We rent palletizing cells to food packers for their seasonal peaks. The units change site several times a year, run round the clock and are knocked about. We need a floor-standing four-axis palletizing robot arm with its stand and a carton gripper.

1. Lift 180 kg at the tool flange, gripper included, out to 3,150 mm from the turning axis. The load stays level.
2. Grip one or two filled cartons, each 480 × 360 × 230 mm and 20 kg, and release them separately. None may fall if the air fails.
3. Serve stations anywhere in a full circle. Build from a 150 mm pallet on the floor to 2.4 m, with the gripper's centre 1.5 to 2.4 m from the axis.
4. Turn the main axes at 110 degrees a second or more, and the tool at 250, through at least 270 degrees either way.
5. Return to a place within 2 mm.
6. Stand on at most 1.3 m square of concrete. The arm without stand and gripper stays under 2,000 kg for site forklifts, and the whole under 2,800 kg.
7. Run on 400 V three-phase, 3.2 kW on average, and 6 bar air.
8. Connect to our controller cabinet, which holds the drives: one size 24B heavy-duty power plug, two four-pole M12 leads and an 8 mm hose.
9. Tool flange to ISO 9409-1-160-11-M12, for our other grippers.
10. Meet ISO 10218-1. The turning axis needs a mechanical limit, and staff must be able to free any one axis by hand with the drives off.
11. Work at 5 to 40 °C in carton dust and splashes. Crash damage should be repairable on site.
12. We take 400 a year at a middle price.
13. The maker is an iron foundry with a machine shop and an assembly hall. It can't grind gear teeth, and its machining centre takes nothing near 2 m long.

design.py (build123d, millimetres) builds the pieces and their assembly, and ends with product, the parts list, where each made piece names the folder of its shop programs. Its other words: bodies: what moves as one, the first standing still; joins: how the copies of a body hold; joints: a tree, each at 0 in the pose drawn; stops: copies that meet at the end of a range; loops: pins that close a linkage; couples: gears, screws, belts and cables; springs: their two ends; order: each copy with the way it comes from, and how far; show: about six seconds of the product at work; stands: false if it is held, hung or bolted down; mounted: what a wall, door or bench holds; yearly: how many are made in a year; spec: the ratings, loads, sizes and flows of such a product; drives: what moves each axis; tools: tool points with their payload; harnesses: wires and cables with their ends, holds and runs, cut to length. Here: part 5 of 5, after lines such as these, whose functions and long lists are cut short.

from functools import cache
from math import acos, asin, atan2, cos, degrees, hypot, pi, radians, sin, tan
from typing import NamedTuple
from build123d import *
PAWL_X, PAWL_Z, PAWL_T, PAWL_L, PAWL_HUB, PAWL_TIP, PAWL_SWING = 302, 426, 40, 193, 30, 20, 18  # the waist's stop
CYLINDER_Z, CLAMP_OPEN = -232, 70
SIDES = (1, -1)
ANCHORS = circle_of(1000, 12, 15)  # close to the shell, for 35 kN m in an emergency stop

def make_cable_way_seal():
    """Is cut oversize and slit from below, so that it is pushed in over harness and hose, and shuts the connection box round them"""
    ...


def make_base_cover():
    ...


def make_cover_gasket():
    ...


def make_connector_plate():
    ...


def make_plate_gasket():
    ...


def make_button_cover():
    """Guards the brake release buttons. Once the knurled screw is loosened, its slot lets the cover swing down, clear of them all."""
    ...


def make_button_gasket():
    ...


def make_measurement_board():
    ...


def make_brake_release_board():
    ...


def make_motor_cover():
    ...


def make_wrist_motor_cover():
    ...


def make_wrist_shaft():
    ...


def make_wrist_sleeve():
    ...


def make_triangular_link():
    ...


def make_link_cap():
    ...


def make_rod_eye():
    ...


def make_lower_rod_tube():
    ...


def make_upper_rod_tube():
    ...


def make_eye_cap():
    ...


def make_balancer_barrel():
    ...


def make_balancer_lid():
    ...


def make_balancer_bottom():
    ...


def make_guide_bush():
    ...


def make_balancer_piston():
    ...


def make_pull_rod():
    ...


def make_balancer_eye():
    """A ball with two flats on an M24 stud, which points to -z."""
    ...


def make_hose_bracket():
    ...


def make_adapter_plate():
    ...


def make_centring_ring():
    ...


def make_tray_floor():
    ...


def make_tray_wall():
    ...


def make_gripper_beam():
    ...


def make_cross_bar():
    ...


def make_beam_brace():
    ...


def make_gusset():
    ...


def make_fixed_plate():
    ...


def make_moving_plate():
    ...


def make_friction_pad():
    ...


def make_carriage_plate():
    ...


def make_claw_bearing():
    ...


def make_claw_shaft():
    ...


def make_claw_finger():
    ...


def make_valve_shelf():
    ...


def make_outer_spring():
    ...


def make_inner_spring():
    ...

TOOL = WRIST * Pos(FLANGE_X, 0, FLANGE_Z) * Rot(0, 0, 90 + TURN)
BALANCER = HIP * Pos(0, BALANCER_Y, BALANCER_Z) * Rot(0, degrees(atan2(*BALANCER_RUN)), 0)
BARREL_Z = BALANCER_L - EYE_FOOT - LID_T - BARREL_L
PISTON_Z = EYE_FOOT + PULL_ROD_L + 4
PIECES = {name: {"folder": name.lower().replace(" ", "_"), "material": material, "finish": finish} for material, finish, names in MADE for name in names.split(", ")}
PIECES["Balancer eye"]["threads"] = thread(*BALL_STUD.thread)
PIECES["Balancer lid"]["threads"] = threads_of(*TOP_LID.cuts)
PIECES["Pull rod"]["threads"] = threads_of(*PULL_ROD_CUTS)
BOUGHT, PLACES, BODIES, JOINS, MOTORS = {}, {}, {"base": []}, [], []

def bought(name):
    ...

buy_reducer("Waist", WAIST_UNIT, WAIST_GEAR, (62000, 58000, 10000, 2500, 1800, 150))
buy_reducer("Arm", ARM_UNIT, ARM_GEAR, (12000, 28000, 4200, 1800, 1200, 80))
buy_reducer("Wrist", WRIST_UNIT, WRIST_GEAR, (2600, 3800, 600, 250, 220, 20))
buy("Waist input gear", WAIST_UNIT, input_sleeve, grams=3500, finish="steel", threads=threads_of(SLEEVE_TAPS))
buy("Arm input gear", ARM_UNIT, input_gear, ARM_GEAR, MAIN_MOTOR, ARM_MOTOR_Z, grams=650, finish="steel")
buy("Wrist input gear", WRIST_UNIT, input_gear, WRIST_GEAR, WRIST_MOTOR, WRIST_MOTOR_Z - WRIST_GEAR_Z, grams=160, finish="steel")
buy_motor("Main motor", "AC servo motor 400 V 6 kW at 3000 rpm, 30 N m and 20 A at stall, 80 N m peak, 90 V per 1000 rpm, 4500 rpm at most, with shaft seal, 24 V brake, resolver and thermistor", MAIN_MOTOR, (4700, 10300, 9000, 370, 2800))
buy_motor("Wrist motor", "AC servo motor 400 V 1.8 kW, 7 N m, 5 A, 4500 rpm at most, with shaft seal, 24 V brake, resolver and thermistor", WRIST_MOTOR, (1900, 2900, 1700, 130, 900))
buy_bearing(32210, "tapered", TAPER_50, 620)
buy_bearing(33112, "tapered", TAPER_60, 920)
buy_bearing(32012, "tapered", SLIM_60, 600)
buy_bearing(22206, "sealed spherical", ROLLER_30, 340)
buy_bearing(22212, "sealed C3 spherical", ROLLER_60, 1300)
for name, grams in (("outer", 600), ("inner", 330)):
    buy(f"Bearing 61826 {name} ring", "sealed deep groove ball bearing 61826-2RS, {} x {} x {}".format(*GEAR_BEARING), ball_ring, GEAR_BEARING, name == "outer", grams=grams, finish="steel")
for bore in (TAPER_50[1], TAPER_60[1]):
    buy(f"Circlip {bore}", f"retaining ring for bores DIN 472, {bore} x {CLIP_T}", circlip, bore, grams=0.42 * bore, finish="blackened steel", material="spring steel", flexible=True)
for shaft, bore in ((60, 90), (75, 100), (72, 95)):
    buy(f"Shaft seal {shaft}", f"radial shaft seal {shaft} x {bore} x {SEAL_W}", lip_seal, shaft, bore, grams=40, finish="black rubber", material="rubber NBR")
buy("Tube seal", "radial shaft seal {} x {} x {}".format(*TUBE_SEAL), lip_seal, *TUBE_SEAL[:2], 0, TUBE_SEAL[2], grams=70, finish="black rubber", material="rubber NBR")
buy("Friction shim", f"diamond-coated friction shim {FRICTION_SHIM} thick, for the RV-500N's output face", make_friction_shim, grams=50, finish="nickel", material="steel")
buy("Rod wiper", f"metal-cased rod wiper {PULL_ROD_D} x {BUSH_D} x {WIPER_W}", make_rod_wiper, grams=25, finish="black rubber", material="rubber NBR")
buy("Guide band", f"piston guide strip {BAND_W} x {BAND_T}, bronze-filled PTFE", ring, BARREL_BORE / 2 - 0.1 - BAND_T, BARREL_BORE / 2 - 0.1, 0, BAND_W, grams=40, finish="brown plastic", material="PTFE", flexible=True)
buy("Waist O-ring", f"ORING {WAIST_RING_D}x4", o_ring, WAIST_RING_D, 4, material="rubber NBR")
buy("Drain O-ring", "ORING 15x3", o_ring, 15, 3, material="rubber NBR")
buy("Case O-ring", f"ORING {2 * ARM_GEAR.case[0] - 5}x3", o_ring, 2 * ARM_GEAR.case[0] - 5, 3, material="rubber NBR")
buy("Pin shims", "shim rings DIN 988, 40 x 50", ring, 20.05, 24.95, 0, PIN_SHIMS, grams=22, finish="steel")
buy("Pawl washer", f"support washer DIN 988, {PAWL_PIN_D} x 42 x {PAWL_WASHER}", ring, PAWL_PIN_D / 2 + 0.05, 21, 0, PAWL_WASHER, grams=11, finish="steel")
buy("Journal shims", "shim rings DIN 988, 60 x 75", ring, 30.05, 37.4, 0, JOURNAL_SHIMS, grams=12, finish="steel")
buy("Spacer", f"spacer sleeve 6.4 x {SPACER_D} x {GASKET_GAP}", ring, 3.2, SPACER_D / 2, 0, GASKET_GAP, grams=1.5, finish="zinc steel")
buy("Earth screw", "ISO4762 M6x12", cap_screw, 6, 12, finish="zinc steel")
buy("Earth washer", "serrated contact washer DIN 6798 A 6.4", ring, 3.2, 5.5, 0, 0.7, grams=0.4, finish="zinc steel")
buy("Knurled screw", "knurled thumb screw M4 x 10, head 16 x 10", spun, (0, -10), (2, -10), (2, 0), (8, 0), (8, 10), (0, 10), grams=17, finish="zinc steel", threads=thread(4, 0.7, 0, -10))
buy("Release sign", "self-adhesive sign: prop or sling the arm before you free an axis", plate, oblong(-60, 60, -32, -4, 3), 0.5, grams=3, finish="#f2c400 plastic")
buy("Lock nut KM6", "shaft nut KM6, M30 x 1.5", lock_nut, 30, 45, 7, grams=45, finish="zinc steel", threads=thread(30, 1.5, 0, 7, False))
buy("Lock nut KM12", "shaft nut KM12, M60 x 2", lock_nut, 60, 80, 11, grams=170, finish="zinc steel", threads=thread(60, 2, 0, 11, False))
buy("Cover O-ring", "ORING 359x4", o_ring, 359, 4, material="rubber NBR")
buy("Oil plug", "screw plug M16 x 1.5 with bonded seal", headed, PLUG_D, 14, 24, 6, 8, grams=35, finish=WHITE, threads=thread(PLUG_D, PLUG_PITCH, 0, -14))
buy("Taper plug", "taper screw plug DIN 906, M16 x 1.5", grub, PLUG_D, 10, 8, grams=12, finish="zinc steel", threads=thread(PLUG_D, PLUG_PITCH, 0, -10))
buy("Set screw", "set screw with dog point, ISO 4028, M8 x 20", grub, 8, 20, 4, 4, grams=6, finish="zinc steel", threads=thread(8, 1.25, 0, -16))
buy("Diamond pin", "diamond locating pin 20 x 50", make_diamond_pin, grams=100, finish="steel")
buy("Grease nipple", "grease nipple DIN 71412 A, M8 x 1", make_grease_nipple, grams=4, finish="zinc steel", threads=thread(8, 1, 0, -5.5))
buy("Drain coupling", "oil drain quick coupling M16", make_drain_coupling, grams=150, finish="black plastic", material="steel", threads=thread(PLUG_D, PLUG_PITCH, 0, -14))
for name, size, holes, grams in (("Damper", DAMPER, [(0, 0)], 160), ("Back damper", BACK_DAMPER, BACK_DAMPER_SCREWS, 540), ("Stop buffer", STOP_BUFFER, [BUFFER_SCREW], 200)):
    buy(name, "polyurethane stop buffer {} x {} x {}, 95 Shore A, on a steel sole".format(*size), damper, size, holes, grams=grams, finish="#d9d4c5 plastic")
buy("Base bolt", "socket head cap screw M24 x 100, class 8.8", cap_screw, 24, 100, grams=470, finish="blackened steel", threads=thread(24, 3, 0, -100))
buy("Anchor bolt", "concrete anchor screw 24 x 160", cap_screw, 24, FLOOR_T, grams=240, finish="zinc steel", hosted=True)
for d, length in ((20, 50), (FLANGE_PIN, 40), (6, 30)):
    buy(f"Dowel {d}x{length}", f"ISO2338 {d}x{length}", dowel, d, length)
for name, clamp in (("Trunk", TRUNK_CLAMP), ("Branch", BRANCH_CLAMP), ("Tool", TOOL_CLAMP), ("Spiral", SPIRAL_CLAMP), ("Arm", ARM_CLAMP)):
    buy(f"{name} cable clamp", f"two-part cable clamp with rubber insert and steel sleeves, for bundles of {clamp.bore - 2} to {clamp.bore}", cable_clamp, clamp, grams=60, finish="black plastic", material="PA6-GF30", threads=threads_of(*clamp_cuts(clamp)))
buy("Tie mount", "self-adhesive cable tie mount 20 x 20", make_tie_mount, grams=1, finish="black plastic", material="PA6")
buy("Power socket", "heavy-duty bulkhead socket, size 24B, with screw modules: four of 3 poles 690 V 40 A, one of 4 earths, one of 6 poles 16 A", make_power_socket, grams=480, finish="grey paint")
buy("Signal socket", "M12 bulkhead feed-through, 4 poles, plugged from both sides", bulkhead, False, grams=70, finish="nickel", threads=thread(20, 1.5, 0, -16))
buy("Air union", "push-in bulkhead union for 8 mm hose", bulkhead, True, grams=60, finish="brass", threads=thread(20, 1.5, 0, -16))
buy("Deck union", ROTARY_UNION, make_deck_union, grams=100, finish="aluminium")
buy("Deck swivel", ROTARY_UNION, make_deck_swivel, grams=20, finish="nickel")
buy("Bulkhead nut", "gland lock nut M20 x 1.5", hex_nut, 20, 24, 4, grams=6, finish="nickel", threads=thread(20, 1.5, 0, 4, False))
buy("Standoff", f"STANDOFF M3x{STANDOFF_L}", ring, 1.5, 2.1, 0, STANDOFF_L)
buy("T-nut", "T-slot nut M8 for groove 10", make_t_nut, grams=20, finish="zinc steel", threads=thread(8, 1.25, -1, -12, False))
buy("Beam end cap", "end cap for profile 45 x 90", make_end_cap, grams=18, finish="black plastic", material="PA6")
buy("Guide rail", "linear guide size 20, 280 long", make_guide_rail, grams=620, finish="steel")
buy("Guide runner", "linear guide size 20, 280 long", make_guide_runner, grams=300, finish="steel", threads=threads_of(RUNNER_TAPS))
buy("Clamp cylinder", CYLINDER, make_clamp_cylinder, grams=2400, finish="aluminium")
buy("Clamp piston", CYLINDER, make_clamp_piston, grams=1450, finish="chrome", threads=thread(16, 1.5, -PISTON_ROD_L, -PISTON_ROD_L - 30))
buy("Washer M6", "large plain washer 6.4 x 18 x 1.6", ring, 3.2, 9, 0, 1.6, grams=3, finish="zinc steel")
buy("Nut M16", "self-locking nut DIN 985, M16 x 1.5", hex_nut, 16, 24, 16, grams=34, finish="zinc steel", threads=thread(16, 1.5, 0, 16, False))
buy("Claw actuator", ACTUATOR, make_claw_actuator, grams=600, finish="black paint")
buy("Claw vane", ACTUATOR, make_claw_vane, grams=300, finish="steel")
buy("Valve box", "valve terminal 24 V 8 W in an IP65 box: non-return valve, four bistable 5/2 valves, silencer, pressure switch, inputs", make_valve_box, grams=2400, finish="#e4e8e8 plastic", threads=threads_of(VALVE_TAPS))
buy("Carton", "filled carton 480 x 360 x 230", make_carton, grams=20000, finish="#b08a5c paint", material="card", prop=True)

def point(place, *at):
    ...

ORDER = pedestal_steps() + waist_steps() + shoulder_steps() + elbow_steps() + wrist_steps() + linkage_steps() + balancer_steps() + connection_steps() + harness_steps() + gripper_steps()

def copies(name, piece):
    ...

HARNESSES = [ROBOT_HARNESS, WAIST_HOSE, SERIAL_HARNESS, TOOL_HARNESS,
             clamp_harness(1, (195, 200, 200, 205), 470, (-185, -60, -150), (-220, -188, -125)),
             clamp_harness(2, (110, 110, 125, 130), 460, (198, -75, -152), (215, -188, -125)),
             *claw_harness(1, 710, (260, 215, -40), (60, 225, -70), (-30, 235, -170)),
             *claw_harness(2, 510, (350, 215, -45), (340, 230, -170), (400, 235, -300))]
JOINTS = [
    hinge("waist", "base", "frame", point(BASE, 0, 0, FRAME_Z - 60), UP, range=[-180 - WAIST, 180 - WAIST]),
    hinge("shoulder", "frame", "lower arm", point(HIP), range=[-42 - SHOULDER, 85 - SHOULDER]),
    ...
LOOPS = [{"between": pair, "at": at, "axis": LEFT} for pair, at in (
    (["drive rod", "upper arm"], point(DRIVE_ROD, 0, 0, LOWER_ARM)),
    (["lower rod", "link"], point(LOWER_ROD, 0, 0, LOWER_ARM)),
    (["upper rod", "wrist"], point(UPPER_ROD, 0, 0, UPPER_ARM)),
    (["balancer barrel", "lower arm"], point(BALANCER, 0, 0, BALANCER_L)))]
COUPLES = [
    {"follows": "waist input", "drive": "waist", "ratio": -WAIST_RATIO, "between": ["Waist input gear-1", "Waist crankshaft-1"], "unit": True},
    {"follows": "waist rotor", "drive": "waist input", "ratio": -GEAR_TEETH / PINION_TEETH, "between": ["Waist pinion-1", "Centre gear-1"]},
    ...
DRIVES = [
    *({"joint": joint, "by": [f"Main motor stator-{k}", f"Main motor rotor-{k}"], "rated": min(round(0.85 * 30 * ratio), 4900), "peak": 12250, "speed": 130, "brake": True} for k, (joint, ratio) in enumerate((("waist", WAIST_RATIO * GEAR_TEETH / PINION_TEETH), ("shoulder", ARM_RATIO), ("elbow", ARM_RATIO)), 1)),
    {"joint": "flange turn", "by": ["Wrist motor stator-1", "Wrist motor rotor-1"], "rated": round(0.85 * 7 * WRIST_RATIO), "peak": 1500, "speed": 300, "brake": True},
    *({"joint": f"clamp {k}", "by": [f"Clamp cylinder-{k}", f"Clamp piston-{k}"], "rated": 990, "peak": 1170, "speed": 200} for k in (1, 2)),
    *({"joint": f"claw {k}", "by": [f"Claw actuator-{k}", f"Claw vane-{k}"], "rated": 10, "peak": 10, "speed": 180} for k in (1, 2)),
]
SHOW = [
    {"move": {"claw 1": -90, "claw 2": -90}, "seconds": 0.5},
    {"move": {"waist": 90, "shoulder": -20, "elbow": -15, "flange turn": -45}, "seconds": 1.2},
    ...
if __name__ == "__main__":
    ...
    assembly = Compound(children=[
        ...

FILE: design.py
        PLACES["Hose bracket"][0] * make_hose_bracket(),  # Hose bracket-1
        *copies("Screw M8x16", bought("Screw M8x16")),  # Screw M8x16
        *copies("Signal socket", bought("Signal socket")),  # Signal socket
        *copies("Bulkhead nut", bought("Bulkhead nut")),  # Bulkhead nut
        *copies("Air union", bought("Air union")),  # Air union
        *copies("Spiral cable clamp", bought("Spiral cable clamp")),  # Spiral cable clamp
        *copies("Screw M6x40", bought("Screw M6x40")),  # Screw M6x40
        PLACES["Wrist shaft"][0] * make_wrist_shaft(),  # Wrist shaft-1
        PLACES["Wrist sleeve"][0] * make_wrist_sleeve(),  # Wrist sleeve-1
        PLACES["Triangular link"][0] * make_triangular_link(),  # Triangular link-1
        *copies("Bearing 32012 outer ring", bought("Bearing 32012 outer ring")),  # Bearing 32012 outer ring
        *copies("Bearing 32012 inner ring", bought("Bearing 32012 inner ring")),  # Bearing 32012 inner ring
        PLACES["Shaft seal 72"][0] * bought("Shaft seal 72"),  # Shaft seal 72-1
        PLACES["Upper rod tube"][0] * make_upper_rod_tube(),  # Upper rod tube-1
        *copies("Rod eye", make_rod_eye()),  # Rod eye
        *copies("Bearing 22206 outer ring", bought("Bearing 22206 outer ring")),  # Bearing 22206 outer ring
        *copies("Bearing 22206 inner ring", bought("Bearing 22206 inner ring")),  # Bearing 22206 inner ring
        *copies("Lock nut KM6", bought("Lock nut KM6")),  # Lock nut KM6
        *copies("Eye cap", make_eye_cap()),  # Eye cap
        *copies("Screw M5x12", bought("Screw M5x12")),  # Screw M5x12
        PLACES["Lock nut KM12"][0] * bought("Lock nut KM12"),  # Lock nut KM12-1
        PLACES["Link cap"][0] * make_link_cap(),  # Link cap-1
        PLACES["Lower rod tube"][0] * make_lower_rod_tube(),  # Lower rod tube-1
        PLACES["Pull rod"][0] * make_pull_rod(),  # Pull rod-1
        PLACES["Balancer piston"][0] * make_balancer_piston(),  # Balancer piston-1
        PLACES["Screw M20x45"][0] * bought("Screw M20x45"),  # Screw M20x45-1
        PLACES["Guide band"][0] * bought("Guide band"),  # Guide band-1
        PLACES["Balancer barrel"][0] * make_balancer_barrel(),  # Balancer barrel-1
        PLACES["Balancer bottom"][0] * make_balancer_bottom(),  # Balancer bottom-1
        PLACES["Guide bush"][0] * make_guide_bush(),  # Guide bush-1
        PLACES["Outer spring"][0] * make_outer_spring(),  # Outer spring-1
        PLACES["Inner spring"][0] * make_inner_spring(),  # Inner spring-1
        PLACES["Rod wiper"][0] * bought("Rod wiper"),  # Rod wiper-1
        PLACES["Grease nipple"][0] * bought("Grease nipple"),  # Grease nipple-1
        PLACES["Balancer lid"][0] * make_balancer_lid(),  # Balancer lid-1
        *copies("Screw M6x25", bought("Screw M6x25")),  # Screw M6x25
        *copies("Screw M12x20", bought("Screw M12x20")),  # Screw M12x20
        *copies("Balancer eye", make_balancer_eye()),  # Balancer eye
        PLACES["Connector plate"][0] * make_connector_plate(),  # Connector plate-1
        *copies("Standoff", bought("Standoff")),  # Standoff
        PLACES["Power socket"][0] * bought("Power socket"),  # Power socket-1
        *copies("Screw M4x8", bought("Screw M4x8")),  # Screw M4x8
        PLACES["Measurement board"][0] * make_measurement_board(),  # Measurement board-1
        *copies("Screw M3x8", bought("Screw M3x8")),  # Screw M3x8
        PLACES["Brake release board"][0] * make_brake_release_board(),  # Brake release board-1
        PLACES["Button gasket"][0] * make_button_gasket(),  # Button gasket-1
        PLACES["Release sign"][0] * bought("Release sign"),  # Release sign-1
        PLACES["Button cover"][0] * make_button_cover(),  # Button cover-1
        PLACES["Screw M4x10"][0] * bought("Screw M4x10"),  # Screw M4x10-1
        PLACES["Knurled screw"][0] * bought("Knurled screw"),  # Knurled screw-1
        *copies("Earth washer", bought("Earth washer")),  # Earth washer
        *copies("Earth screw", bought("Earth screw")),  # Earth screw
        PLACES["Plate gasket"][0] * make_plate_gasket(),  # Plate gasket-1
        *copies("Spacer", bought("Spacer")),  # Spacer
        *copies("Screw M6x16", bought("Screw M6x16")),  # Screw M6x16
        PLACES["Cable way seal"][0] * make_cable_way_seal(),  # Cable way seal-1
        *copies("Trunk cable clamp", bought("Trunk cable clamp")),  # Trunk cable clamp
        *copies("Screw M6x65", bought("Screw M6x65")),  # Screw M6x65
        PLACES["Branch cable clamp"][0] * bought("Branch cable clamp"),  # Branch cable clamp-1
        *copies("Screw M6x60", bought("Screw M6x60")),  # Screw M6x60
        *copies("Arm cable clamp", bought("Arm cable clamp")),  # Arm cable clamp
        *copies("Tool cable clamp", bought("Tool cable clamp")),  # Tool cable clamp
        *copies("Main motor gland", bought("Main motor gland")),  # Main motor gland
        *copies("Screw M4x12", bought("Screw M4x12")),  # Screw M4x12
        *copies("Main motor cover O-ring", bought("Main motor cover O-ring")),  # Main motor cover O-ring
        *copies("Motor cover", make_motor_cover()),  # Motor cover
        PLACES["Wrist motor gland"][0] * bought("Wrist motor gland"),  # Wrist motor gland-1
        PLACES["Wrist motor cover O-ring"][0] * bought("Wrist motor cover O-ring"),  # Wrist motor cover O-ring-1
        PLACES["Wrist motor cover"][0] * make_wrist_motor_cover(),  # Wrist motor cover-1
        PLACES["Cover gasket"][0] * make_cover_gasket(),  # Cover gasket-1
        PLACES["Base cover"][0] * make_base_cover(),  # Base cover-1
        PLACES["Tray floor"][0] * make_tray_floor(),  # Tray floor-1
        PLACES["Tray wall"][0] * make_tray_wall(),  # Tray wall-1
        PLACES["Adapter plate"][0] * make_adapter_plate(),  # Adapter plate-1
        PLACES["Dowel 12x40"][0] * bought("Dowel 12x40"),  # Dowel 12x40-1
        *copies("Gripper beam", make_gripper_beam()),  # Gripper beam
        *copies("T-nut", bought("T-nut")),  # T-nut
        *copies("Beam end cap", bought("Beam end cap")),  # Beam end cap
        PLACES["Valve shelf"][0] * make_valve_shelf(),  # Valve shelf-1
        PLACES["Valve box"][0] * bought("Valve box"),  # Valve box-1
        *copies("Screw M6x12", bought("Screw M6x12")),  # Screw M6x12
        *copies("Tie mount", bought("Tie mount")),  # Tie mount
        PLACES["Centring ring"][0] * make_centring_ring(),  # Centring ring-1
        *copies("Screw M12x60", bought("Screw M12x60")),  # Screw M12x60
        *copies("Cross bar", make_cross_bar()),  # Cross bar
        *copies("Gusset", make_gusset()),  # Gusset
        *copies("Screw M8x25", bought("Screw M8x25")),  # Screw M8x25
        *copies("Guide rail", bought("Guide rail")),  # Guide rail
        *copies("Guide runner", bought("Guide runner")),  # Guide runner
        *copies("Screw M5x20", bought("Screw M5x20")),  # Screw M5x20
        *copies("Claw shaft", make_claw_shaft()),  # Claw shaft
        *copies("Claw finger", make_claw_finger()),  # Claw finger
        *copies("Claw bearing", make_claw_bearing()),  # Claw bearing
        *copies("Claw actuator", bought("Claw actuator")),  # Claw actuator
        *copies("Claw vane", bought("Claw vane")),  # Claw vane
        *copies("Dowel 6x30", bought("Dowel 6x30")),  # Dowel 6x30
        *copies("Carriage plate", make_carriage_plate()),  # Carriage plate
        *copies("Moving plate", make_moving_plate()),  # Moving plate
        *copies("Friction pad", make_friction_pad()),  # Friction pad
        *copies("Screw M6x50", bought("Screw M6x50")),  # Screw M6x50
        *copies("Screw M5x16", bought("Screw M5x16")),  # Screw M5x16
        *copies("Fixed plate", make_fixed_plate()),  # Fixed plate
        *copies("Clamp cylinder", bought("Clamp cylinder")),  # Clamp cylinder
        *copies("Clamp piston", bought("Clamp piston")),  # Clamp piston
        *copies("Nut M16", bought("Nut M16")),  # Nut M16
        *copies("Beam brace", make_beam_brace()),  # Beam brace
        *copies("Carton", bought("Carton")),  # Carton
    ])

product = {
    "name": "Four-axis palletizing robot with carton clamp",
    "yearly": 400,
    "pieces": PIECES,
    "bodies": BODIES,
    "joins": JOINS,
    "joints": JOINTS,
    "loops": LOOPS,
    "couples": COUPLES,
    "drives": DRIVES,
    "stops": [stop for k in (1, 2) for stop in ({"joint": f"clamp {k}", "at": CLAMP_OPEN, "between": [f"Clamp piston-{k}", f"Clamp cylinder-{k}"]}, {"joint": f"clamp {k}", "at": 0, "between": [f"Friction pad-{2 * k - 1}", f"Carton-{k}"]})]
    + [{"joint": "stop pawl", "at": side * PAWL_SWING, "between": ["Stop pawl-1", f"Stop buffer-{k}"]} for k, side in enumerate(SIDES, 1)],
    "springs": [{"copy": f"{name} spring-1", "from": ["balancer barrel", point(BALANCER, 0, 0, BARREL_Z + 6)], "to": ["balancer rod", point(BALANCER, 0, 0, PISTON_Z)]} for name in ("Outer", "Inner")],
    "tools": [{"on": "Tool flange-1", "at": point(TOOL), "payload_kg": 180}],  # the rating includes the gripper and its cartons
    "harnesses": HARNESSES,
    "order": ORDER,
    "show": SHOW,
    "stands": False,
    "mounted": ["Floor plate-1", *(f"Anchor bolt-{k + 1}" for k in range(len(ANCHORS)))],
    "spec": {"grams": 1650000 + 590000 + 85000 + 2 * 20000, "volts": 400, "watts": 3200},
}
